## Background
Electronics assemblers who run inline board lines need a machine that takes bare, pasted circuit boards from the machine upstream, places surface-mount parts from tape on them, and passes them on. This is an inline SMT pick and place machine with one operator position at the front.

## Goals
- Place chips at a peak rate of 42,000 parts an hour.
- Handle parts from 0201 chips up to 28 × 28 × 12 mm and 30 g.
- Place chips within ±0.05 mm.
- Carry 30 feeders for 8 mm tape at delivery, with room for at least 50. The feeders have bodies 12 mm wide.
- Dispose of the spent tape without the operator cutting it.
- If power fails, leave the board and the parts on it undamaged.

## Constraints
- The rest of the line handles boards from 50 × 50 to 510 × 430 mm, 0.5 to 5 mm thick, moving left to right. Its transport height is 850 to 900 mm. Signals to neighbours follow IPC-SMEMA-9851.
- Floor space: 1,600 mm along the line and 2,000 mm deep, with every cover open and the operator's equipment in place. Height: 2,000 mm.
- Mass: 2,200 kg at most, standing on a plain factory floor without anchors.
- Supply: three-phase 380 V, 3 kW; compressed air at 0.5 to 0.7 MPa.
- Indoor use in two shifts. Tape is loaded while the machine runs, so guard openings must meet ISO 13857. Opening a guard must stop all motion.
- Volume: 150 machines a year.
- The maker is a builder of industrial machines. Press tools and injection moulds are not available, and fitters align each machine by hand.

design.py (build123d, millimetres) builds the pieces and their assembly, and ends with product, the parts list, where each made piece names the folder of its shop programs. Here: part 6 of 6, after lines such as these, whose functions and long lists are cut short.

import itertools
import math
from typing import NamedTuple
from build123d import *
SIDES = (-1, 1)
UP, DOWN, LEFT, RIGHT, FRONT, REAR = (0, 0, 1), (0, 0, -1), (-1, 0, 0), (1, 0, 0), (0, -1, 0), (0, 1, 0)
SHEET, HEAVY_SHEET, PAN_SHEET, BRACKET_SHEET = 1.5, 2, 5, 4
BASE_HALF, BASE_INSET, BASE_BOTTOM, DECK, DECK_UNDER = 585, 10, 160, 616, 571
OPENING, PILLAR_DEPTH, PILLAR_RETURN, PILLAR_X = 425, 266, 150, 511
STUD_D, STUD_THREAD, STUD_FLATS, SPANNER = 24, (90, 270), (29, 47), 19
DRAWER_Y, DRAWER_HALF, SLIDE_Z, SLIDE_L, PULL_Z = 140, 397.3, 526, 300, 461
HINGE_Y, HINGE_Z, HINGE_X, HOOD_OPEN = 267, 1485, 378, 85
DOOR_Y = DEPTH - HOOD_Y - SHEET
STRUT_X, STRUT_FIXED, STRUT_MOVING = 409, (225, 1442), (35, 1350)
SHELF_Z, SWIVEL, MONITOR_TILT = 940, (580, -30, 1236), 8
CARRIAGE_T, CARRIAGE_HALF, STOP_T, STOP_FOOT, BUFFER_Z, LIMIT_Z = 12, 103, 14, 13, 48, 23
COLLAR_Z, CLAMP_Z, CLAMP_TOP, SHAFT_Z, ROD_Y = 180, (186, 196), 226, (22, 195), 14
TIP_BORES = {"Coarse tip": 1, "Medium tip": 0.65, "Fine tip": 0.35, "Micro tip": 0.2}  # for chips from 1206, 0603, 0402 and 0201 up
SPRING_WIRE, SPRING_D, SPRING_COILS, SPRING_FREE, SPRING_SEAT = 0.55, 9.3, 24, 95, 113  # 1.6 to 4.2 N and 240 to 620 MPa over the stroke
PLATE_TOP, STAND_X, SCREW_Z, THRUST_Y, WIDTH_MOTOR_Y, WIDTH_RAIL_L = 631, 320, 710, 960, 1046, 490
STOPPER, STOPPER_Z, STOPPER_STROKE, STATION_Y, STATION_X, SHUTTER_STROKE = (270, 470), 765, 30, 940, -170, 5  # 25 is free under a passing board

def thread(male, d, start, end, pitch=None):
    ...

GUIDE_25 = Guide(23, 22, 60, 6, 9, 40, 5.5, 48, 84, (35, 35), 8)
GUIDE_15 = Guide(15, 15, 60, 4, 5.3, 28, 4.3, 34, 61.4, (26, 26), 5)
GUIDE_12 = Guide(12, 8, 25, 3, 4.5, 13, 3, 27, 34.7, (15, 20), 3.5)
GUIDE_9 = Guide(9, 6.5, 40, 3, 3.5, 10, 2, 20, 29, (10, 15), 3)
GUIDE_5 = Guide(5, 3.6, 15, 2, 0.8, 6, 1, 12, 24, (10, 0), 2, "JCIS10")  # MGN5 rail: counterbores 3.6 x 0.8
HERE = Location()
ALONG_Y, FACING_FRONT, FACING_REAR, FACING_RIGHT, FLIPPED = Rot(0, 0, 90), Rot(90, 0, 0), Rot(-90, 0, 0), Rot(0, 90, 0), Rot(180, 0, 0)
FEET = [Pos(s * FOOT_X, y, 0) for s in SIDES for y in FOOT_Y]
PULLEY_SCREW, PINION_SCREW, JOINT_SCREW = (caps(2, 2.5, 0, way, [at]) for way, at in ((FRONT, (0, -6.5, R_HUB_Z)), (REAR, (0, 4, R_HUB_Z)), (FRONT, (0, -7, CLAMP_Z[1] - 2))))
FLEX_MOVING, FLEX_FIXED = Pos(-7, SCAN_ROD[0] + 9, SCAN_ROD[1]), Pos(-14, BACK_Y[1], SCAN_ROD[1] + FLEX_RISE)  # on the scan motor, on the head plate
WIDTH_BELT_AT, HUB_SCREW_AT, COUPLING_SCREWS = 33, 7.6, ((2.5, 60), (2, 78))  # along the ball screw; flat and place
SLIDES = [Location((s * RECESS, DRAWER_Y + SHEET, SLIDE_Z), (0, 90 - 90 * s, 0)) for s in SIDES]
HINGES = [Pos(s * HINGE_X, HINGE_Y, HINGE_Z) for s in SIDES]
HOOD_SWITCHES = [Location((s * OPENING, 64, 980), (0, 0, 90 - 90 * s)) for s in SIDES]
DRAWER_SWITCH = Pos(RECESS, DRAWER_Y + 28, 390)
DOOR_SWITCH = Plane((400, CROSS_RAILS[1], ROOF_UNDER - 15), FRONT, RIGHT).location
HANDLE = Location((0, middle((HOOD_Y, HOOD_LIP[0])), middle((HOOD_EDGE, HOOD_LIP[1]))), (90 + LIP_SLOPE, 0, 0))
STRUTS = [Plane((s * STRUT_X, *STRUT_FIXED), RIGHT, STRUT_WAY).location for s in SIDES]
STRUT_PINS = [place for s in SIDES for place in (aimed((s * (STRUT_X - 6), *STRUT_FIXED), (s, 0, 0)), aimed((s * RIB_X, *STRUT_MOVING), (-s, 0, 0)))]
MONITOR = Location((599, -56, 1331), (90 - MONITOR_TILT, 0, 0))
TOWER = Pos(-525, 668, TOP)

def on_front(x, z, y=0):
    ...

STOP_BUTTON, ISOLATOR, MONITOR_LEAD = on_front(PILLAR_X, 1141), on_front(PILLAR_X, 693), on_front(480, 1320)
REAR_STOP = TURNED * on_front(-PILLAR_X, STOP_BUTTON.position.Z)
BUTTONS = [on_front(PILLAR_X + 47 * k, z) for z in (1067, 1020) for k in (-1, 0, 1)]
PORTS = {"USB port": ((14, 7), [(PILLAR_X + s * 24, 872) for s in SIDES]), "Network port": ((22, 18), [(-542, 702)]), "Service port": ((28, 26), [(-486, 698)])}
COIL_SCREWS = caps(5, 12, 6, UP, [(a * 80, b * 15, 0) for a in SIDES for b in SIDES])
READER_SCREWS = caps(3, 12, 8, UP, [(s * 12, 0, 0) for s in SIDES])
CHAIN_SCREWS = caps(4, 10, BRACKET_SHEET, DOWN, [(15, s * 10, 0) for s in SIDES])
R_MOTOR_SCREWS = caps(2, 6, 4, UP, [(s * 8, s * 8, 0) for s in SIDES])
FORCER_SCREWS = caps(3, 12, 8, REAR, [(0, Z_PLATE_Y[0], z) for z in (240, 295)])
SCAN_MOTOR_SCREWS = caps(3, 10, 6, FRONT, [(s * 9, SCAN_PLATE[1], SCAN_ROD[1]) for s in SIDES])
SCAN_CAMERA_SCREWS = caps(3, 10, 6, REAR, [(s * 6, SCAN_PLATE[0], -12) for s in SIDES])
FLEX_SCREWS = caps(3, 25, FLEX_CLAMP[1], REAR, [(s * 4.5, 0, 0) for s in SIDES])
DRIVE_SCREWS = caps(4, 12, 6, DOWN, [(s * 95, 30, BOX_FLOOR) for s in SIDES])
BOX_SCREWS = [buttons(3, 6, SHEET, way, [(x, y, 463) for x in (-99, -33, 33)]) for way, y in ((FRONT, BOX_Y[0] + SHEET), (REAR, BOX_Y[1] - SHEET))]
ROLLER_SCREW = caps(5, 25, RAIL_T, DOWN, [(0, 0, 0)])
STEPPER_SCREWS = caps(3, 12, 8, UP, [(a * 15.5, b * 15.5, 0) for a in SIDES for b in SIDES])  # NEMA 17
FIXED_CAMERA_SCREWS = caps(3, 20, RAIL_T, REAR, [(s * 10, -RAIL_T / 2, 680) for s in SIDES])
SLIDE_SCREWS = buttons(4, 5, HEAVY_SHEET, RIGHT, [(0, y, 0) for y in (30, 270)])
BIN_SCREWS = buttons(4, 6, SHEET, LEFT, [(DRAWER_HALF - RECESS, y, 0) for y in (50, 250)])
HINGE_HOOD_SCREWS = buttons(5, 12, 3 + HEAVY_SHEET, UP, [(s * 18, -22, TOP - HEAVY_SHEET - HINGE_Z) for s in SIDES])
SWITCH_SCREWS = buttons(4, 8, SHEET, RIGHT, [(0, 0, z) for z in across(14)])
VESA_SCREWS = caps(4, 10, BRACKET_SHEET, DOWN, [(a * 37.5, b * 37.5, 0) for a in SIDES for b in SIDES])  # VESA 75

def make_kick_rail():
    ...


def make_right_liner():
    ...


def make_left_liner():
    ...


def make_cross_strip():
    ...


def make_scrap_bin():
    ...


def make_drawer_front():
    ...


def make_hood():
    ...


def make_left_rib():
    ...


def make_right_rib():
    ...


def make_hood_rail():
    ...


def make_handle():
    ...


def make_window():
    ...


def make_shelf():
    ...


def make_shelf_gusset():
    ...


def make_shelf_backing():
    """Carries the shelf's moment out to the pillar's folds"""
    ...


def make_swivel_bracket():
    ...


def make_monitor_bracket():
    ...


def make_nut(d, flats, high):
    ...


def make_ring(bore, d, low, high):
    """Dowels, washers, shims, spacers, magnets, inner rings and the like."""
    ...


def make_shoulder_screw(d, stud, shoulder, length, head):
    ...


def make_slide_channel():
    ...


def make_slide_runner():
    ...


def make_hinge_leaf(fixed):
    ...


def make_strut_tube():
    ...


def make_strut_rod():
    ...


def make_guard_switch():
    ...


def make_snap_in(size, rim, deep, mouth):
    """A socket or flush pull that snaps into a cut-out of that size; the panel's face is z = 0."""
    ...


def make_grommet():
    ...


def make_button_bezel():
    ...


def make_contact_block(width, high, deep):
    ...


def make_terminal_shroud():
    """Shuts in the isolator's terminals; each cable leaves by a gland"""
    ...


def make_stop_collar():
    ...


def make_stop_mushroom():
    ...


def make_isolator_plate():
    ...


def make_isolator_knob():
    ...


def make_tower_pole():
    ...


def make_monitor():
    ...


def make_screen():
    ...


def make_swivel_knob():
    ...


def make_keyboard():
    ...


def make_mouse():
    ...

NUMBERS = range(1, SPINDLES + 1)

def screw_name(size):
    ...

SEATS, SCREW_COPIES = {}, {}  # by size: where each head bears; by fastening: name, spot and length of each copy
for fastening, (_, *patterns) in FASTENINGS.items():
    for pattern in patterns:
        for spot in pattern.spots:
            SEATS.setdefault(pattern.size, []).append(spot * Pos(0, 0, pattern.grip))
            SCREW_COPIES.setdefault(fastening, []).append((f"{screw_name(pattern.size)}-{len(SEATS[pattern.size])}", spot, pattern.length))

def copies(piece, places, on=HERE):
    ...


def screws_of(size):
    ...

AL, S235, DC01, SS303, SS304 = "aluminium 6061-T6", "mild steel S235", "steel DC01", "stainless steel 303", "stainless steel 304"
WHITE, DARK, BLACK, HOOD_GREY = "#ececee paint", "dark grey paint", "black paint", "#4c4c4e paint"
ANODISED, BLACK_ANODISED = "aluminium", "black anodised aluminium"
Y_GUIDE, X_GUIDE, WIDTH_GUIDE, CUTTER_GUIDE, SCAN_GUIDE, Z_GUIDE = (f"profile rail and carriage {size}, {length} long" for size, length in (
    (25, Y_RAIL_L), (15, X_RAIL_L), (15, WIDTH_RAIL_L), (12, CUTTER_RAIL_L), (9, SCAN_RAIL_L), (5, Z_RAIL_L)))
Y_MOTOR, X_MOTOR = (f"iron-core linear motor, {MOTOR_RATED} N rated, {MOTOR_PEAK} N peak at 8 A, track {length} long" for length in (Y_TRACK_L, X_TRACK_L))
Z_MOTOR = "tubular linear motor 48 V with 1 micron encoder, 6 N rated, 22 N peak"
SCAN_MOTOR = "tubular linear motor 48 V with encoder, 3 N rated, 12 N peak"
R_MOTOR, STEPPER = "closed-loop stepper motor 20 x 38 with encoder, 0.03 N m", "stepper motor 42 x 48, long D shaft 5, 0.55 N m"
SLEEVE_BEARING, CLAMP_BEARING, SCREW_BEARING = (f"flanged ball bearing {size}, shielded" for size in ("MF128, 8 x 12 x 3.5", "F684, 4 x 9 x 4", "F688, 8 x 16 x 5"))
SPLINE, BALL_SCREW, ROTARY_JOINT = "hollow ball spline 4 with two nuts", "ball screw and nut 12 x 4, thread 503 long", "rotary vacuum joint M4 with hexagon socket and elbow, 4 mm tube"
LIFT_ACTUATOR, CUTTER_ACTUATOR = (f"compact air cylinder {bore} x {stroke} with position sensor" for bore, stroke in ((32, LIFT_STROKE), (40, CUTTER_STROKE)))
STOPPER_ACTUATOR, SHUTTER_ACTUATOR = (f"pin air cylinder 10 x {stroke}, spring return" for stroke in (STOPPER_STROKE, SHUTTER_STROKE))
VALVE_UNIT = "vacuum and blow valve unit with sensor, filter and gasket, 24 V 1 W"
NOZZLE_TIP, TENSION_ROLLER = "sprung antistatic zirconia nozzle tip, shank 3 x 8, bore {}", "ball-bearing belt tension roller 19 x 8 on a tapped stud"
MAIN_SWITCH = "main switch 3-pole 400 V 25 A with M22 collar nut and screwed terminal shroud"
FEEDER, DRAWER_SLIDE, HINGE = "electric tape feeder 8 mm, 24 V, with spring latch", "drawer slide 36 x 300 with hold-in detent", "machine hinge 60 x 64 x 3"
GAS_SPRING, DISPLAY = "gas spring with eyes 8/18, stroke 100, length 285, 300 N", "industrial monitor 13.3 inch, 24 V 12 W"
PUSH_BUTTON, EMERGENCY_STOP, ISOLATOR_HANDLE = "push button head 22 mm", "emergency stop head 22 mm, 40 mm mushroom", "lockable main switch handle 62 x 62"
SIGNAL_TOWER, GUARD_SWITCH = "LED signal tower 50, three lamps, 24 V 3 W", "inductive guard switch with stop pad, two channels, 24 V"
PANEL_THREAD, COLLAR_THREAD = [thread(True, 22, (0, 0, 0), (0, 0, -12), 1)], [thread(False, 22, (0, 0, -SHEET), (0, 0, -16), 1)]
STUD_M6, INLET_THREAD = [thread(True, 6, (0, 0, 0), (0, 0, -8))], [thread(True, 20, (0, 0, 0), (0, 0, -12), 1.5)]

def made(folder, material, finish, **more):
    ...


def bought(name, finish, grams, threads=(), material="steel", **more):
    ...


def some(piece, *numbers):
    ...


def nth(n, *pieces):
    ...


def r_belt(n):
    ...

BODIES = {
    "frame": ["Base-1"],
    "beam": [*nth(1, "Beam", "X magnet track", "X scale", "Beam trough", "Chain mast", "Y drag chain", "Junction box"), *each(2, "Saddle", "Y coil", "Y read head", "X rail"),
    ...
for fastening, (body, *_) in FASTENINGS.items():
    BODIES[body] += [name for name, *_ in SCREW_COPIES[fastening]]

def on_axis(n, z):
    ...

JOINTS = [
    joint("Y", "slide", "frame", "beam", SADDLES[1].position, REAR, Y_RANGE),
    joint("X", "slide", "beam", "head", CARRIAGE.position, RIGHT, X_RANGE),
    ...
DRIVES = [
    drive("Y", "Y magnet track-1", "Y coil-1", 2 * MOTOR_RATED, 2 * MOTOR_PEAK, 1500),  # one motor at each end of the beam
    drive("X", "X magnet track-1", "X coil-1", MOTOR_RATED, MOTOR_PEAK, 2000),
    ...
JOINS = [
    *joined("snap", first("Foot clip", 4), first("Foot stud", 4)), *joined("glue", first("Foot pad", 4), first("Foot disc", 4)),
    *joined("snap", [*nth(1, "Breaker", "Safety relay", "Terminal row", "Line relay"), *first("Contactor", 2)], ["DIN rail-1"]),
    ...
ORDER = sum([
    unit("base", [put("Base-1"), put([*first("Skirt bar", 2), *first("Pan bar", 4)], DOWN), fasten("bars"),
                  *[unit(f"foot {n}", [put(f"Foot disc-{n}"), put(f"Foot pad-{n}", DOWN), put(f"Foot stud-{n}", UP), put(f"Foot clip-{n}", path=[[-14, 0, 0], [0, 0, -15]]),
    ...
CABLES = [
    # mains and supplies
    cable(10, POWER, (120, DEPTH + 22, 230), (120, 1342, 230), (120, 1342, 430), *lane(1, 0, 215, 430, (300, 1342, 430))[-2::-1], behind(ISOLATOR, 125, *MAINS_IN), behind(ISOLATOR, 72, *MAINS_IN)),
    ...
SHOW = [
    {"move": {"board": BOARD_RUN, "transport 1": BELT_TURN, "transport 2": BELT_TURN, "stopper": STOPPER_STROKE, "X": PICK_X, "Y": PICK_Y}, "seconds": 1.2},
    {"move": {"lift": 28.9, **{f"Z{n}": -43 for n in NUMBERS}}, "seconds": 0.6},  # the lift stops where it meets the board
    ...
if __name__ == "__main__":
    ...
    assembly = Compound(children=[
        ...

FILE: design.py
        HERE * make_kick_rail(),  # Kick rail-1
        HERE * make_left_liner(),  # Left liner-1
        HERE * make_right_liner(),  # Right liner-1
        HERE * make_cross_strip(),  # Cross strip-1
        *copies(make_slide_channel(), SLIDES),  # Slide channel
        *copies(make_slide_runner(), SLIDES),  # Slide runner
        HERE * make_scrap_bin(),  # Scrap bin-1
        HERE * make_drawer_front(),  # Drawer front-1
        *copies(make_snap_in((59.8, 33.8), 11, 20, (53, 27, 19)), [on_front(0, PULL_Z, DRAWER_Y), *[Pos(s * 250, DOOR_Y + SHEET, 1000) * FACING_REAR for s in SIDES]]),  # Flush pull
        HERE * make_hood(),  # Hood-1
        HERE * make_left_rib(),  # Left rib-1
        HERE * make_right_rib(),  # Right rib-1
        HERE * make_hood_rail(),  # Hood rail-1
        HANDLE * make_handle(),  # Handle-1
        HERE * make_window(),  # Window-1
        *copies(make_hinge_leaf(True), HINGES),  # Hinge fixed leaf
        *copies(make_hinge_leaf(False), HINGES),  # Hinge moving leaf
        *copies(make_nut(5, 8, 4.7), [spot * FLIPPED for spot in HINGE_HOOD_SCREWS.on(*HINGES).spots]),  # Nut M5
        *copies(make_strut_tube(), STRUTS),  # Gas spring tube
        *copies(make_strut_rod(), STRUTS),  # Gas spring rod
        *copies(make_shoulder_screw(6, 6, 8, 11.2, 13), STRUT_PINS),  # Strut pin
        *copies(make_guard_switch(), HOOD_SWITCHES),  # Hood switch
        DRAWER_SWITCH * make_guard_switch(),  # Drawer switch-1
        DOOR_SWITCH * make_guard_switch(),  # Door switch-1
        # controls
        *copies(make_button_bezel(), BUTTONS),  # Button bezel
        *copies(make_ring(0, 22.6, 8, 16), BUTTONS[:3]),  # White button
        BUTTONS[3] * make_ring(0, 22.6, 8, 14),  # Green button-1
        BUTTONS[4] * make_ring(0, 22.6, 8, 14),  # Red button-1
        BUTTONS[5] * make_ring(0, 22.6, 8, 14),  # Yellow button-1
        *copies(make_stop_collar(), [STOP_BUTTON, REAR_STOP]),  # Stop collar
        *copies(make_stop_mushroom(), [STOP_BUTTON, REAR_STOP]),  # Stop mushroom
        *copies(make_contact_block(30, 38, 48), [*BUTTONS, STOP_BUTTON, REAR_STOP]),  # Contact block
        ISOLATOR * make_isolator_plate(),  # Isolator plate-1
        ISOLATOR * make_isolator_knob(),  # Isolator knob-1
        ISOLATOR * make_contact_block(54, 60, 72),  # Isolator-1
        ISOLATOR * make_terminal_shroud(),  # Terminal shroud-1
        *copies(make_snap_in(PORTS["USB port"][0], 1.5, 22, (12, 5, 9)), [on_front(*at) for at in PORTS["USB port"][1]]),  # USB port
        *copies(make_snap_in(PORTS["Network port"][0], 2, 22, (18, 14, 4)), [on_front(*at) for at in PORTS["Network port"][1]]),  # Network port
        *copies(make_snap_in(PORTS["Service port"][0], 2, 22, (24, 22, 6)), [on_front(*at) for at in PORTS["Service port"][1]]),  # Service port
        MONITOR_LEAD * make_grommet(),  # Grommet-1
        HERE * make_shelf(),  # Shelf-1
        *copies(make_shelf_gusset(), [Pos(PILLAR_X + s * 32, 0, 0) for s in SIDES]),  # Shelf gusset
        HERE * make_shelf_backing(),  # Shelf backing-1
        Pos(588, -102, SHELF_Z) * make_keyboard(),  # Keyboard-1
        Pos(785, -108, SHELF_Z) * make_mouse(),  # Mouse-1
        HERE * make_swivel_bracket(),  # Swivel bracket-1
        HERE * make_monitor_bracket(),  # Monitor bracket-1
        Pos(SWIVEL) * make_swivel_knob(),  # Swivel knob-1
        MONITOR * make_monitor(),  # Monitor-1
        MONITOR * make_screen(),  # Screen-1
        TOWER * make_tower_pole(),  # Tower pole-1
        TOWER * make_ring(0, 50, 138, 177),  # Green lamp-1
        TOWER * make_ring(0, 50, 177, 216),  # Amber lamp-1
        TOWER * make_ring(0, 50, 216, 255),  # Red lamp-1
        # screws
        *screws_of("ISO4762 M2x6"),  # Cap screw M2x6
        *screws_of("ISO4762 M3x6"),  # Cap screw M3x6
        *screws_of("ISO4762 M3x8"),  # Cap screw M3x8
        *screws_of("ISO4762 M3x10"),  # Cap screw M3x10
        *screws_of("ISO4762 M3x12"),  # Cap screw M3x12
        *screws_of("ISO4762 M3x16"),  # Cap screw M3x16
        *screws_of("ISO4762 M3x20"),  # Cap screw M3x20
        *screws_of("ISO4762 M3x25"),  # Cap screw M3x25
        *screws_of("ISO4762 M3x35"),  # Cap screw M3x35
        *screws_of("ISO4762 M4x6"),  # Cap screw M4x6
        *screws_of("ISO4762 M4x8"),  # Cap screw M4x8
        *screws_of("ISO4762 M4x10"),  # Cap screw M4x10
        *screws_of("ISO4762 M4x12"),  # Cap screw M4x12
        *screws_of("ISO4762 M4x16"),  # Cap screw M4x16
        *screws_of("ISO4762 M4x20"),  # Cap screw M4x20
        *screws_of("ISO4762 M4x25"),  # Cap screw M4x25
        *screws_of("ISO4762 M5x10"),  # Cap screw M5x10
        *screws_of("ISO4762 M5x12"),  # Cap screw M5x12
        *screws_of("ISO4762 M5x16"),  # Cap screw M5x16
        *screws_of("ISO4762 M5x20"),  # Cap screw M5x20
        *screws_of("ISO4762 M5x25"),  # Cap screw M5x25
        *screws_of("ISO4762 M5x35"),  # Cap screw M5x35
        *screws_of("ISO4762 M5x40"),  # Cap screw M5x40
        *screws_of("ISO4762 M5x80"),  # Cap screw M5x80
        *screws_of("ISO4762 M5x100"),  # Cap screw M5x100
        *screws_of("ISO4762 M6x16"),  # Cap screw M6x16
        *screws_of("ISO4762 M6x25"),  # Cap screw M6x25
        *screws_of("ISO4762 M8x25"),  # Cap screw M8x25
        *screws_of("ISO4762 M8x30"),  # Cap screw M8x30
        *screws_of("ISO4762 M8x35"),  # Cap screw M8x35
        *screws_of("ISO4762 M8x50"),  # Cap screw M8x50
        *screws_of("ISO4762 M8x80"),  # Cap screw M8x80
        *screws_of("ISO4762 M12x50"),  # Cap screw M12x50
        *screws_of("ISO7380 M3x6"),  # Button screw M3x6
        *screws_of("ISO7380 M3x8"),  # Button screw M3x8
        *screws_of("ISO7380 M4x5"),  # Button screw M4x5
        *screws_of("ISO7380 M4x6"),  # Button screw M4x6

        *screws_of("ISO7380 M4x8"),  # Button screw M4x8
        *screws_of("ISO7380 M4x10"),  # Button screw M4x10
        *screws_of("ISO7380 M4x12"),  # Button screw M4x12
        *screws_of("ISO7380 M5x10"),  # Button screw M5x10
        *screws_of("ISO7380 M5x12"),  # Button screw M5x12
        *screws_of("ISO7380 M8x10"),  # Button screw M8x10
        *screws_of("ISO7380 M8x12"),  # Button screw M8x12
        *screws_of("ISO7380 M8x20"),  # Button screw M8x20
        *screws_of("ISO7380 M8x25"),  # Button screw M8x25
        *screws_of("JCIS10 M2x6"),  # Precision screw M2x6
        *screws_of("DIN464 M4x8"),  # Thumb screw M4x8
    ])

    product = {
        "name": "Inline SMT pick and place machine",
        "yearly": 150,
        "pieces": {
            "Base": made("base", "cast iron", DARK, threads=[thread(False, 24, foot.position + (0, 0, BASE_BOTTOM), foot.position + (0, 0, 274), 3) for foot in FEET]),
            "Left support": made("left_support", "cast iron", BLACK),
            "Right support": made("right_support", "cast iron", BLACK),
            "Foot disc": made("foot_disc", "steel C45", "chrome"),
            "Foot pad": made("foot_pad", "rubber NBR", "black rubber"),
            "Foot stud": made("foot_stud", "steel C45", "zinc steel", threads=[thread(True, 24, *[(0, 0, z) for z in STUD_THREAD], 3)]),
            "Foot clip": {"bought": "DIN6799 12"},
            "Foot nut": bought("hexagon locknut M24", "zinc steel", 110, [thread(False, 24, (0, 0, 0), (0, 0, 21), 3)]),
            "Skirt bar": made("skirt_bar", S235, WHITE),
            "Pan bar": made("pan_bar", S235, DARK),
            "Pump pan": made("pump_pan", S235, BLACK),
            "Control pan": made("control_pan", S235, BLACK),
            "Fan": bought("axial fan 120 x 120 x 25, 24 V 4 W", "black plastic", 160, material="PBT-GF30"),
            "Vacuum pump": bought("oil-free vacuum pump 380 V 250 W with thermal cut-out, -85 kPa, 100 l/min, on rubber mounts", "aluminium", 6500),
            "Air unit": bought("back-ported filter regulator with solenoid dump valve, pressure switch and a low-pressure outlet, 20 micron, 10 bar", "aluminium", 380),
            "Servo drive": bought("servo drive 400 V 750 W, 9 A peak, with safe stop 1, braking resistor and dynamic brake", "dark grey plastic", 1600),
            "Stepper driver": bought("three-axis stepper driver 48 V 3 A", "black paint", 650),
            "Motor supply": bought("enclosed three-phase power supply 380 V to 48 V 1000 W", "aluminium", 1400),
            "Control supply": bought("enclosed power supply 380 V to 24 V 480 W", "aluminium", 900),
            "Computer": bought("industrial computer 24 V 120 W with motion and image cards", "black paint", 4200),
            "Mains filter": bought("three-phase mains filter 400 V 10 A", "zinc steel", 600),
            "DIN rail": bought("mounting rail 35 x 7.5, 280 long", "zinc steel", 100),
            "Breaker": bought("circuit breaker 3-pole C10, clip-on", "light grey plastic", 360, material="PA6"),
            "Contactor": bought("contactor 3-pole 12 A, coil 24 V, clip-on", "light grey plastic", 330, material="PA6"),
            "Safety relay": bought("two-channel safety relay 24 V with monitored reset, instant and delayed outputs, clip-on", "yellow plastic", 170, material="PA6"),
            "Terminal row": bought("terminal block with earth bar and fused 24 V ways, clip-on", "grey plastic", 220, material="PA6"),
            "Line relay": bought("SMEMA relay module 24 V, two contacts and two inputs, clip-on", "grey plastic", 90, material="PA6"),
            "Mains gland": bought("cable gland M20 x 1.5 with strain relief", "nickel", 40, INLET_THREAD),
            "Line socket": bought("14-pin circular socket, CPC shell 17, as IPC-SMEMA-9851", "black plastic", 15, material="PA6"),
            "Inlet nut": bought("locknut M20 x 1.5", "nickel", 7, [thread(False, 20, (0, 0, 0), (0, 0, 5), 1.5)]),
            "Panel nut": bought("panel nut M22 x 1", "nickel", 10, [thread(False, 22, (0, 0, 0), (0, 0, 5), 1)]),
            "Earth stud": bought("earth weld stud M6 with nut, toothed washer and ring terminal", "zinc steel", 8),
            "Earth bolt": bought("earth stud M6 with nut, toothed washer and ring terminal", "zinc steel", 10, [thread(True, 6, (0, 0, 0), (0, 0, -10))]),
            "Cable clamp": bought("split cable clamp strip, eight foam-lined ways", "black plastic", 15, material="PA6"),
            "Cable clip": bought("P-clip for a 5 mm cable", "black plastic", 1, material="PA6"),
            "Lead grommet": bought("rubber sleeve grommet for a 5.5 mm hole", "black rubber", 0.1, material="rubber"),
            "Valve island": bought("valve island, four 5/2 solenoid valves 24 V", "aluminium", 650),
            "Valve board": made("valve_board", "FR4", "green plastic"),
            "Board spacer": bought("aluminium spacer 3.2 x 6 x 8", "aluminium", 0.4, material="aluminium"),
            "Y rail": bought(Y_GUIDE, "ground steel", 3470),
            "Y block": bought(Y_GUIDE, "ground steel", 510, GUIDE_25.block_screws().threads(GUIDE_25.deep)),
            "Y magnet track": bought(Y_MOTOR, "nickel", 3300),
            "Y coil": bought(Y_MOTOR, "black plastic", 1700, COIL_SCREWS.threads(8)),
            "Y scale": bought("self-adhesive encoder tape scale, 930 long", "gold", 17),
            "Y read head": bought("side-reading linear encoder head 1 micron, 5 V, on a flange 62 high", "black paint", 55),
            "End stop": made("end_stop", AL, ANODISED),
            "Buffer": bought("elastomer crash buffer 28 x 26, 42 J over 12 mm, on a steel stud M6", "orange plastic", 25, [thread(True, 6, (0, 0, 0), (12, 0, 0))]),
            "Limit switch": bought("photoelectric limit sensor M8 x 1, 24 V, trip distance set from 5 to 30 mm", "nickel", 12, [thread(True, 8, (0, 0, 0), (0, 0, STOP_T), 1)]),
            "Saddle": made("saddle", AL, ANODISED),
            "Beam": made("beam", "aluminium 6063-T6", ANODISED),
            "Support dowel": {"bought": "ISO2338 10x30"},
            "Dowel": {"bought": "ISO2338 6x20"},
            "Small dowel": {"bought": "ISO2338 3x10"},
            "X rail": bought(X_GUIDE, "ground steel", 1450),
            "X block": bought(X_GUIDE, "ground steel", 180, GUIDE_15.block_screws().threads(GUIDE_15.deep)),
            "X magnet track": bought(X_MOTOR, "nickel", 2950),
            "X coil": bought(X_MOTOR, "black plastic", 1700, COIL_SCREWS.threads(8)),
            "X scale": bought("self-adhesive encoder tape scale, 830 long", "gold", 15),
            "X read head": bought("linear encoder read head 1 micron, 5 V, 23 high", "black paint", 25, READER_SCREWS.threads(6)),
            "Carriage": made("carriage", AL, ANODISED),
            "Beam trough": made("beam_trough", SS304, "stainless steel"),
            "Side trough": made("side_trough", SS304, "stainless steel"),
            "Chain mast": made("chain_mast", S235, "zinc steel"),
            "Chain arm": made("chain_arm", S235, "zinc steel"),
            "Y drag chain": bought("drag chain 45 x 30, radius 115, 900 long, with a steel end bracket", "black plastic", 520, CHAIN_SCREWS.threads(7), material="PA6-GF30"),
            "X drag chain": bought("drag chain 57 x 21, radius 52, 600 long, with a steel end bracket", "black plastic", 220, CHAIN_SCREWS.threads(7), material="PA6-GF30"),
            "Y chain anchor": bought("fixed-end bracket with strain relief, for links 50 wide", "zinc steel", 80),
            "X chain anchor": bought("fixed-end bracket with strain relief, for links 62 wide", "zinc steel", 95),
            "Nut M4": {"bought": "ISO4032 M4"},
            "Junction box": bought("plug-in distribution box for power, encoder and air lines", "dark grey plastic", 380),
            "Head plate": made("head_plate", AL, ANODISED),
            "Head cheek": made("head_cheek", AL, ANODISED),
            "Spindle housing": made("spindle_housing", AL, ANODISED),
            "Sleeve bearing outer": bought(SLEEVE_BEARING, "ground steel", 0.8),
            "Sleeve bearing inner": bought(SLEEVE_BEARING, "ground steel", 0.4),
            "Spindle sleeve": made("spindle_sleeve", SS303, "stainless steel"),
            "Spline nut": bought(SPLINE, "ground steel", 2.5),
            "Spline shaft": bought(SPLINE, "ground steel", 13, [thread(True, 4, (0, 0, z), (0, 0, z + 6)) for z in (SHAFT_Z[0], SHAFT_Z[1] - 6)]),
            "Wave washer": bought("wave washer for an 8 mm shaft", "blackened steel", 0.05),
            "Spindle pulley": bought("timing pulley 1.5 mm, 32 teeth, bore 8", "aluminium", 4, PULLEY_SCREW.threads(2.5), material="aluminium"),
            "R motor": bought(R_MOTOR, "black paint", 80, R_MOTOR_SCREWS.threads(2.5)),
            "R motor shaft": bought(R_MOTOR, "ground steel", 6),
            "R pinion": bought("timing pulley 1.5 mm, 16 teeth, bore 4", "aluminium", 1.2, PINION_SCREW.threads(2), material="aluminium"),
            "R set screw": {"bought": "ISO4026 M2x2.5"},
            "Short R belt": bought("timing belt 1.5 mm, 5 wide, 60 teeth", "black rubber", 0.4, material="rubber"),
            "Long R belt": bought("timing belt 1.5 mm, 5 wide, 92 teeth", "black rubber", 0.6, material="rubber"),
            "Return spring": made("return_spring", "spring steel", "bright steel"),
            "Spring collar": made("spring_collar", SS303, "stainless steel"),
            "Nozzle holder": made("nozzle_holder", SS303, "stainless steel"),
            "Nozzle": made("nozzle", SS303, "blackened steel"),
            **{name: bought(NOZZLE_TIP.format(bore), "blackened steel", 0.3) for name, bore in TIP_BORES.items()},
            "Large nozzle": made("large_nozzle", SS303, "blackened steel"),
            "Nozzle seal": {"bought": "ORING 3.2x1"},
            "Z plate": made("z_plate", AL, ANODISED),
            "Z rail": bought(Z_GUIDE, "ground steel", 9),
            "Z block": bought(Z_GUIDE, "ground steel", 5, GUIDE_5.block_screws().threads(GUIDE_5.deep)),
            "Spindle clamp": made("spindle_clamp", AL, ANODISED),
            "Clamp bearing outer": bought(CLAMP_BEARING, "ground steel", 0.8),
            "Clamp bearing inner": bought(CLAMP_BEARING, "ground steel", 0.3),
            "Rotary joint stem": bought(ROTARY_JOINT, "nickel", 2, [thread(False, 4, (0, 0, 0), (0, 0, 7))]),
            "Rotary joint body": bought(ROTARY_JOINT, "nickel", 5),
            "Z motor": bought(Z_MOTOR, "aluminium", 110, FORCER_SCREWS.threads(6)),
            "Z motor rod": bought(Z_MOTOR, "stainless steel", 33, [thread(True, 3, (0, 0, 0), (0, 0, -7))]),
            "Top stop": made("top_stop", "rubber NBR", "black rubber"),
            "Manifold": made("manifold", AL, ANODISED),
            "Vacuum valve": bought(VALVE_UNIT, "white plastic", 55, material="PBT-GF30"),
            "Blow valve": bought(VALVE_UNIT, "light grey plastic", 35, material="PBT-GF30"),
            "Needle valve": bought("banjo throttle valve M5 with sealing ring and two outlets for 2 mm tube", "grey steel", 12, [thread(True, 5, (0, 0, 0), (0, 0, -5))]),
            "Gallery plug": bought("sealing screw plug M10 x 1", "nickel", 7, [thread(True, 10, (0, 0, 0), (0, 0, -7), 1)]),
            "Gallery fitting": bought("push-in fitting M10 x 1, 6 mm tube", "nickel", 9, [thread(True, 10, (0, 0, 0), (0, 0, -7), 1)]),
            "Vacuum fitting": bought("push-in fitting M10 x 1, 10 mm tube", "nickel", 16, [thread(True, 10, (0, 0, 0), (0, 0, -7), 1)]),
            "Nozzle guard": made("nozzle_guard", SS304, "stainless steel"),
            "Mark camera": bought("mark camera with lens and ring light, 24 V 3 W", "dark grey paint", 120),
            "Scan rail": bought(SCAN_GUIDE, "ground steel", 70),
            "Scan block": bought(SCAN_GUIDE, "ground steel", 16, GUIDE_9.block_screws().threads(GUIDE_9.deep)),
            "Scan motor rod": bought(SCAN_MOTOR, "stainless steel", 42),
            "Scan motor": bought(SCAN_MOTOR, "black paint", 45, SCAN_MOTOR_SCREWS.threads(6) + FLEX_SCREWS.on(FLEX_MOVING).threads(5)),
            "Rod set screw": {"bought": "ISO4026 M2x6"},
            "Scan carriage": made("scan_carriage", AL, BLACK_ANODISED),
            "Flying camera": bought("line-scan camera with lens and light, 24 V 3 W", "black paint", 25, SCAN_CAMERA_SCREWS.threads(6)),
            "Scan prism": bought("right-angle mirror prism 11 x 14", "clear", 2, material="glass"),
            "Flex clamp": bought("strain-relief block with keyed sockets for two flat cables", "black plastic", 4, material="PBT-GF30"),
            "Scan tray": made("scan_tray", "aluminium 5052-H32", "aluminium"),
            "Box floor": made("box_floor", AL, ANODISED),
            "Head drive": bought("21-axis servo drive module 48 V, 2 A peak an axis, with camera hub and 24 V outlet", "black paint", 1200, [t for screws in (DRIVE_SCREWS, *BOX_SCREWS) for t in screws.threads(8)]),
            "Head box": made("head_box", "aluminium 5052-H32", DARK),
            "Head grip": made("head_grip", AL, ANODISED),
            "Grip stud": {"bought": "ROD M6x16"},
            "Conveyor plate": made("conveyor_plate", AL, BLACK_ANODISED, threads=[thread(False, 8, (*STOPPER, PLATE_TOP), (*STOPPER, DECK))]),
            "Front stand": made("front_stand", AL, ANODISED),
            "Rear stand": made("rear_stand", AL, ANODISED),
            "Thrust stand": made("thrust_stand", AL, ANODISED),
            "Motor stand": made("motor_stand", AL, ANODISED),
            "Width rail": bought(WIDTH_GUIDE, "ground steel", 710),
            "Width block": bought(WIDTH_GUIDE, "ground steel", 180, GUIDE_15.block_screws().threads(GUIDE_15.deep)),
            "Ball screw": bought(BALL_SCREW, "bright steel", 470, [thread(True, 8, (0, 0, 15), (0, 0, 24))]),
            "Ball nut": bought(BALL_SCREW, "grey steel", 137),
            "Screw bearing outer": bought(SCREW_BEARING, "ground steel", 3),
            "Screw bearing inner": bought(SCREW_BEARING, "ground steel", 1.2),
            "Screw shim": bought("shim ring 8 x 10 x 1", "bright steel", 0.2),
            "Screw locknut": {"bought": "ISO4035 M8"},
            "Width pulley": bought("timing pulley GT2, 30 teeth, bore 6", "aluminium", 10, [thread(False, 3, (8, 0, HUB_SCREW_AT), (3, 0, HUB_SCREW_AT))], material="aluminium"),
            "Width belt": bought("timing belt GT2, 6 wide, 675 teeth", "black rubber", 10, material="rubber"),
            "Roller stud": bought(TENSION_ROLLER, "zinc steel", 70, ROLLER_SCREW.threads(14)),
            "Tension roller": bought(TENSION_ROLLER, "ground steel", 12),
            "Coupling": bought("beam coupling 5 to 6", "aluminium", 15, [thread(False, 3, (9.5, 0, z), (3, 0, z)) for _, z in COUPLING_SCREWS], material="aluminium"),
            "Stepper": bought(STEPPER, "black paint", 360, STEPPER_SCREWS.threads(4.5)),
            "Stepper shaft": bought(STEPPER, "ground steel", 11),
            "Front rail": made("front_rail", AL, ANODISED),
            "Rear rail": made("rear_rail", AL, ANODISED),
            "Rail lip": made("rail_lip", SS304, "stainless steel"),
            "Belt ledge": made("belt_ledge", SS304, "stainless steel"),
            "Edge jaw": made("edge_jaw", SS304, "stainless steel"),
            "Jaw pin": bought("shoulder screw 4 x 1.8, M3", "stainless steel", 1, [thread(True, 3, (0, 0, 0), (0, 0, -5))]),
            "Drive pulley": made("drive_pulley", AL, "aluminium"),
            "Hub set screw": {"bought": "ISO4026 M3x5"},
            "Idler pulley": made("idler_pulley", AL, "aluminium"),
            "Idler bearing outer": {"bought": "BEARING 625"},
            "Idler bearing inner": {"bought": "BEARING 625"},
            "Idler shim": bought("shim ring 5 x 8 x 0.5", "bright steel", 0.1),
            "Edge belt": bought("antistatic elastic flat belt 3 x 1, endless, 2295 long before its 3% stretch", "green rubber", 8, material="rubber"),
            "Board sensor": bought("photoelectric board sensor 24 V", "black plastic", 15, material="PBT-GF30"),
            "Work board": bought("pasted circuit panel 250 x 338", "green plastic", 250, material="FR4", prop=True),
            "Lift cylinder": bought(LIFT_ACTUATOR, "aluminium", 300),
            "Lift rod": bought(LIFT_ACTUATOR, "chrome", 70, [thread(False, 8, (0, 0, 86), (0, 0, 70))]),
            "Lift bush": bought("flanged linear ball bush 16 x 28 x 70", "ground steel", 190),
            "Lift post": made("lift_post", "hardened shaft steel", "ground steel"),
            "Lift table": made("lift_table", S235, "zinc steel"),
            "Support pin": made("support_pin", AL, "aluminium"),
            "Pin magnet": {"bought": "MAGNET 10x3"},
            "Stopper post": made("stopper_post", AL, "aluminium", threads=[thread(True, 8, (0, 0, -2.5), (0, 0, -12))]),
            "Stopper cylinder": bought(STOPPER_ACTUATOR, "nickel", 35, STUD_M6),
            "Stopper rod": bought(STOPPER_ACTUATOR, "chrome", 10),
            "Pedestal": made("pedestal", AL, BLACK_ANODISED),
            "Nozzle station": made("nozzle_station", AL, BLACK_ANODISED),
            "Shutter": made("shutter", SS304, "stainless steel"),
            "Shutter pin": bought("shoulder screw 4 x 1.8, M3", "stainless steel", 1, [thread(True, 3, (0, 0, 0), (0, 0, -5))]),
            "Shutter cylinder": bought(SHUTTER_ACTUATOR, "nickel", 28, STUD_M6),
            "Shutter rod": bought(SHUTTER_ACTUATOR, "chrome", 6, [thread(False, 3, (0, 0, 32), (0, 0, 26))]),
            "Fixed camera": bought("area camera with lens, 24 V 3 W", "black paint", 160, FIXED_CAMERA_SCREWS.threads(8)),
            "Ring light": bought("LED ring light 24 V 6 W", "black paint", 130),
            "Reject box": made("reject_box", AL, "aluminium"),
            "Box magnet": {"bought": "MAGNET 9x3"},
            "Bank cheek": made("bank_cheek", AL, BLACK_ANODISED),
            "Bank beam": made("bank_beam", S235, WHITE),
            "Feeder table": made("feeder_table", AL, ANODISED),
            "Slot plate": made("slot_plate", AL, ANODISED),
            "Throat guard": made("throat_guard", SS304, "stainless steel"),
            "Locating wall": made("locating_wall", "aluminium 7075-T6", ANODISED),
            "Socket strip": bought("feeder socket strip, 60 keyed sockets, 24 V", "black plastic", 450, material="PBT-GF30"),
            "Tape chute": made("tape_chute", SS304, "stainless steel"),
            "Blank feeder": made("blank_feeder", AL, ANODISED),
            "Feeder": bought(FEEDER, "aluminium", 1100, material="aluminium"),
            "Feeder handle": bought(FEEDER, "light grey plastic", 50, material="ABS"),
            "Cutter rail": bought(CUTTER_GUIDE, "ground steel", 94),
            "Cutter block": bought(CUTTER_GUIDE, "ground steel", 34, GUIDE_12.block_screws().threads(GUIDE_12.deep)),
            "Moving blade": made("moving_blade", "tool steel O1", "ground steel"),
            "Fixed blade": made("fixed_blade", "tool steel O1", "ground steel"),
            "Blade pusher": made("blade_pusher", AL, "aluminium"),
            "Cutter cylinder": bought(CUTTER_ACTUATOR, "aluminium", 520),
            "Cutter rod": bought(CUTTER_ACTUATOR, "chrome", 90, [thread(False, 8, (0, 0, 112), (0, 0, 96))]),
            "Sill": made("sill", S235, WHITE),
            "Post": made("post", S235, WHITE),
            "Roof rail": made("roof_rail", S235, WHITE),
            "Hinge rail": made("hinge_rail", S235, WHITE),
            "Door rail": made("door_rail", S235, WHITE),
            "Strut lug": made("strut_lug", S235, WHITE),
            "Rear sill": made("rear_sill", S235, WHITE),
            "Pillar bracket": made("pillar_bracket", S235, "zinc steel"),
            "Weld nut": bought("weld nut DIN 929 M8", "zinc steel", 5, [thread(False, 8, (0, 0, 0), (0, 0, 6.5))]),
            "Clinch nut": {"bought": "CLINCH M3"},
            "Left pillar": made("left_pillar", DC01, WHITE),
            "Control pillar": made("control_pillar", DC01, WHITE),
            "Rear right pillar": made("rear_right_pillar", DC01, WHITE),
            "Rear left pillar": made("rear_left_pillar", DC01, WHITE),
            "Left cap": made("left_cap", DC01, WHITE),
            "Right cap": made("right_cap", DC01, WHITE),
            "Left corner": made("left_corner", DC01, WHITE),
            "Right corner": made("right_corner", DC01, WHITE),
            "Lower side": made("lower_side", DC01, WHITE),
            "Middle side": made("middle_side", DC01, WHITE),
            "Left middle side": made("left_middle_side", DC01, WHITE),
            "Upper side": made("upper_side", DC01, WHITE),
            "Roof": made("roof", DC01, WHITE),
            "Rear door": made("rear_door", DC01, WHITE),
            "Rear panel": made("rear_panel", DC01, WHITE),
            "Recess panel": made("recess_panel", DC01, WHITE),
            "Kick rail": made("kick_rail", S235, WHITE),
            "Left liner": made("left_liner", SS304, "polished stainless steel"),
            "Right liner": made("right_liner", SS304, "polished stainless steel"),
            "Cross strip": made("cross_strip", SS304, "polished stainless steel"),
            "Slide channel": bought(DRAWER_SLIDE, "zinc steel", 260, SLIDE_SCREWS.threads(3.5)),
            "Slide runner": bought(DRAWER_SLIDE, "zinc steel", 200, BIN_SCREWS.threads(6)),
            "Scrap bin": made("scrap_bin", DC01, WHITE),
            "Drawer front": made("drawer_front", DC01, WHITE),
            "Flush pull": bought("snap-in flush pull 82 x 56", "white plastic", 22, material="PA6"),
            "Hood": made("hood", DC01, HOOD_GREY),
            "Left rib": made("left_rib", S235, HOOD_GREY),
            "Right rib": made("right_rib", S235, HOOD_GREY),
            "Hood rail": made("hood_rail", "aluminium 6063-T6", "#6e1b20 paint"),
            "Handle": made("handle", SS304, "polished stainless steel"),
            "Window": made("window", "PC", "clear"),
            "Hinge fixed leaf": bought(HINGE, "zinc steel", 60),
            "Hinge moving leaf": bought(HINGE, "zinc steel", 50),
            "Nut M5": {"bought": "ISO4032 M5"},
            "Gas spring tube": bought(GAS_SPRING, "black paint", 108),
            "Gas spring rod": bought(GAS_SPRING, "chrome", 76),
            "Strut pin": bought("shoulder screw 8 x 11, M6", "blackened steel", 10, [thread(True, 6, (0, 0, 0), (0, 0, -6))]),
            "Hood switch": bought(GUARD_SWITCH, "black plastic", 50, SWITCH_SCREWS.threads(8)),
            "Drawer switch": bought(GUARD_SWITCH, "black plastic", 50, SWITCH_SCREWS.threads(8)),
            "Door switch": bought(GUARD_SWITCH, "black plastic", 50, SWITCH_SCREWS.threads(8)),
            "Button bezel": bought(PUSH_BUTTON, "aluminium", 22, PANEL_THREAD),
            "White button": bought(PUSH_BUTTON, "white plastic", 3, material="PC"),
            "Green button": bought(PUSH_BUTTON, "#2f9e44 plastic", 3, material="PC"),
            "Red button": bought(PUSH_BUTTON, "#d23a3a plastic", 3, material="PC"),
            "Yellow button": bought(PUSH_BUTTON, "#b8923a plastic", 3, material="PC"),
            "Stop collar": bought(EMERGENCY_STOP, "#c9b210 plastic", 20, PANEL_THREAD, material="PA6"),
            "Stop mushroom": bought(EMERGENCY_STOP, "#c43a3c plastic", 18, material="PA6"),
            "Contact block": bought("two-pole contact block with M22 collar nut", "black plastic", 35, COLLAR_THREAD, material="PA6"),
            "Isolator plate": bought(ISOLATOR_HANDLE, "#c9b210 plastic", 35, PANEL_THREAD, material="PA6"),
            "Isolator knob": bought(ISOLATOR_HANDLE, "#a81c22 plastic", 35, material="PA6"),
            "Isolator": bought(MAIN_SWITCH, "black plastic", 170, COLLAR_THREAD, material="PA6"),
            "Terminal shroud": bought(MAIN_SWITCH, "grey plastic", 70, material="PA6"),
            "USB port": bought("snap-in USB socket", "grey plastic", 3, material="PA6"),
            "Network port": bought("snap-in network socket with dust flap", "white plastic", 8, material="PA6"),
            "Service port": bought("snap-in service socket with dust flap", "white plastic", 12, material="PA6"),
            "Grommet": bought("rubber grommet for a 16 mm hole", "black rubber", 2, material="rubber"),
            "Shelf": made("shelf", S235, WHITE),
            "Shelf gusset": made("shelf_gusset", S235, WHITE),
            "Shelf backing": made("shelf_backing", S235, "zinc steel"),
            "Keyboard": bought("cordless compact keyboard", "dark grey plastic", 380, material="ABS"),
            "Mouse": bought("cordless mouse", "dark grey plastic", 85, material="ABS"),
            "Swivel bracket": made("swivel_bracket", S235, DARK),
            "Monitor bracket": made("monitor_bracket", S235, DARK),
            "Swivel knob": bought("star knob 30 with stud M8", "black plastic", 18, [thread(True, 8, (0, 0, -4), (0, 0, 12))]),
            "Monitor": bought(DISPLAY, "#333335 plastic", 1300, VESA_SCREWS.threads(8), material="ABS"),
            "Screen": bought(DISPLAY, "#d5dde4 plastic", 240, material="glass"),
            "Tower pole": bought(SIGNAL_TOWER, "white plastic", 140, PANEL_THREAD, material="ABS"),
            "Green lamp": bought(SIGNAL_TOWER, "#9cc44e plastic", 45, material="PC"),
            "Amber lamp": bought(SIGNAL_TOWER, "#d09a4c plastic", 45, material="PC"),
            "Red lamp": bought(SIGNAL_TOWER, "#d24e5e plastic", 45, material="PC"),
            "Precision screw M2x6": bought("precision pan head screw JCIS 10-70 M2x6, head 3 x 0.6", "blackened steel", 0.15, [thread(True, 2, (0, 0, 0), (0, 0, -6))]),
            "Thumb screw M4x8": bought("knurled thumb screw DIN 464 M4x8", "nickel", 8, [thread(True, 4, (0, 0, 0), (0, 0, -8))]),
            **{screw_name(size): {"bought": size} for size in SEATS if size.startswith("ISO")},
        },
        "bodies": BODIES,
        "joins": JOINS,
        "joints": JOINTS,
        "drives": DRIVES,
        "stops": [{"joint": "hood", "at": 0, "between": ["Left rib-1", "Hood switch-1"]}, {"joint": "hood", "at": HOOD_OPEN, "between": ["Gas spring rod-1", "Gas spring tube-1"]},
                  {"joint": "drawer", "at": 0, "between": ["Drawer front-1", "Slide channel-1"]}],
        "loops": [*[{"between": [f"spindle {n}", f"clamp {n}"], "at": on_axis(n, CLAMP_Z[0] + 1), "axis": UP} for n in NUMBERS],
                  *[{"between": [f"strut rod {n}", "hood"], "at": (s * STRUT_X, *STRUT_MOVING), "axis": RIGHT} for n, s in zip((1, 2), SIDES)]],
        "couples": [*[{"follows": f"R{n} rotor", "drive": f"R{n}", "between": nth(n, "R pinion", "Spindle pulley"), "belt": r_belt(n)} for n in NUMBERS],
                    {"follows": "width screw 1", "drive": "width", "ratio": -360 / 4, "between": ["Ball screw-1", "Ball nut-1"], "unit": True},
                    {"follows": "width screw 2", "drive": "width screw 1", "between": some("Width pulley", 2, 1), "belt": "Width belt-1"},
                    {"follows": "roller", "drive": "width screw 1", "between": ["Tension roller-1", "Width pulley-1"], "belt": "Width belt-1"},
                    *[{"follows": f"idler {n}", "drive": f"transport {n}", "between": nth(n, "Idler pulley", "Drive pulley"), "belt": f"Edge belt-{n}"} for n in (1, 2)]],
        "followers": [{"joint": f"jaw {n}", "between": [f"Edge jaw-{n}", "Lift table-1"], "toward": -1} for n in (1, 2)],
        "springs": [{"copy": f"Return spring-{n}", "from": [f"sleeve {n}", on_axis(n, SPRING_SEAT)], "to": [f"spindle {n}", on_axis(n, COLLAR_Z)]} for n in NUMBERS],
        "tools": [{"on": f"Nozzle-{n}", "at": on_axis(n, 0), "payload_kg": 0.03} for n in NUMBERS],  # with a large nozzle from the station
        "cables": CABLES,
        "order": ORDER,
        "show": SHOW,
        "spec": {"grams": 1900000, "volts": 380, "watts": 3000,
                 "flows": [{"of": "air", "bar": 0.8, "in": on_axis(1, SHAFT_Z[1] - 2), "out": on_axis(1, 1), "bore": 0.8}]},
    }
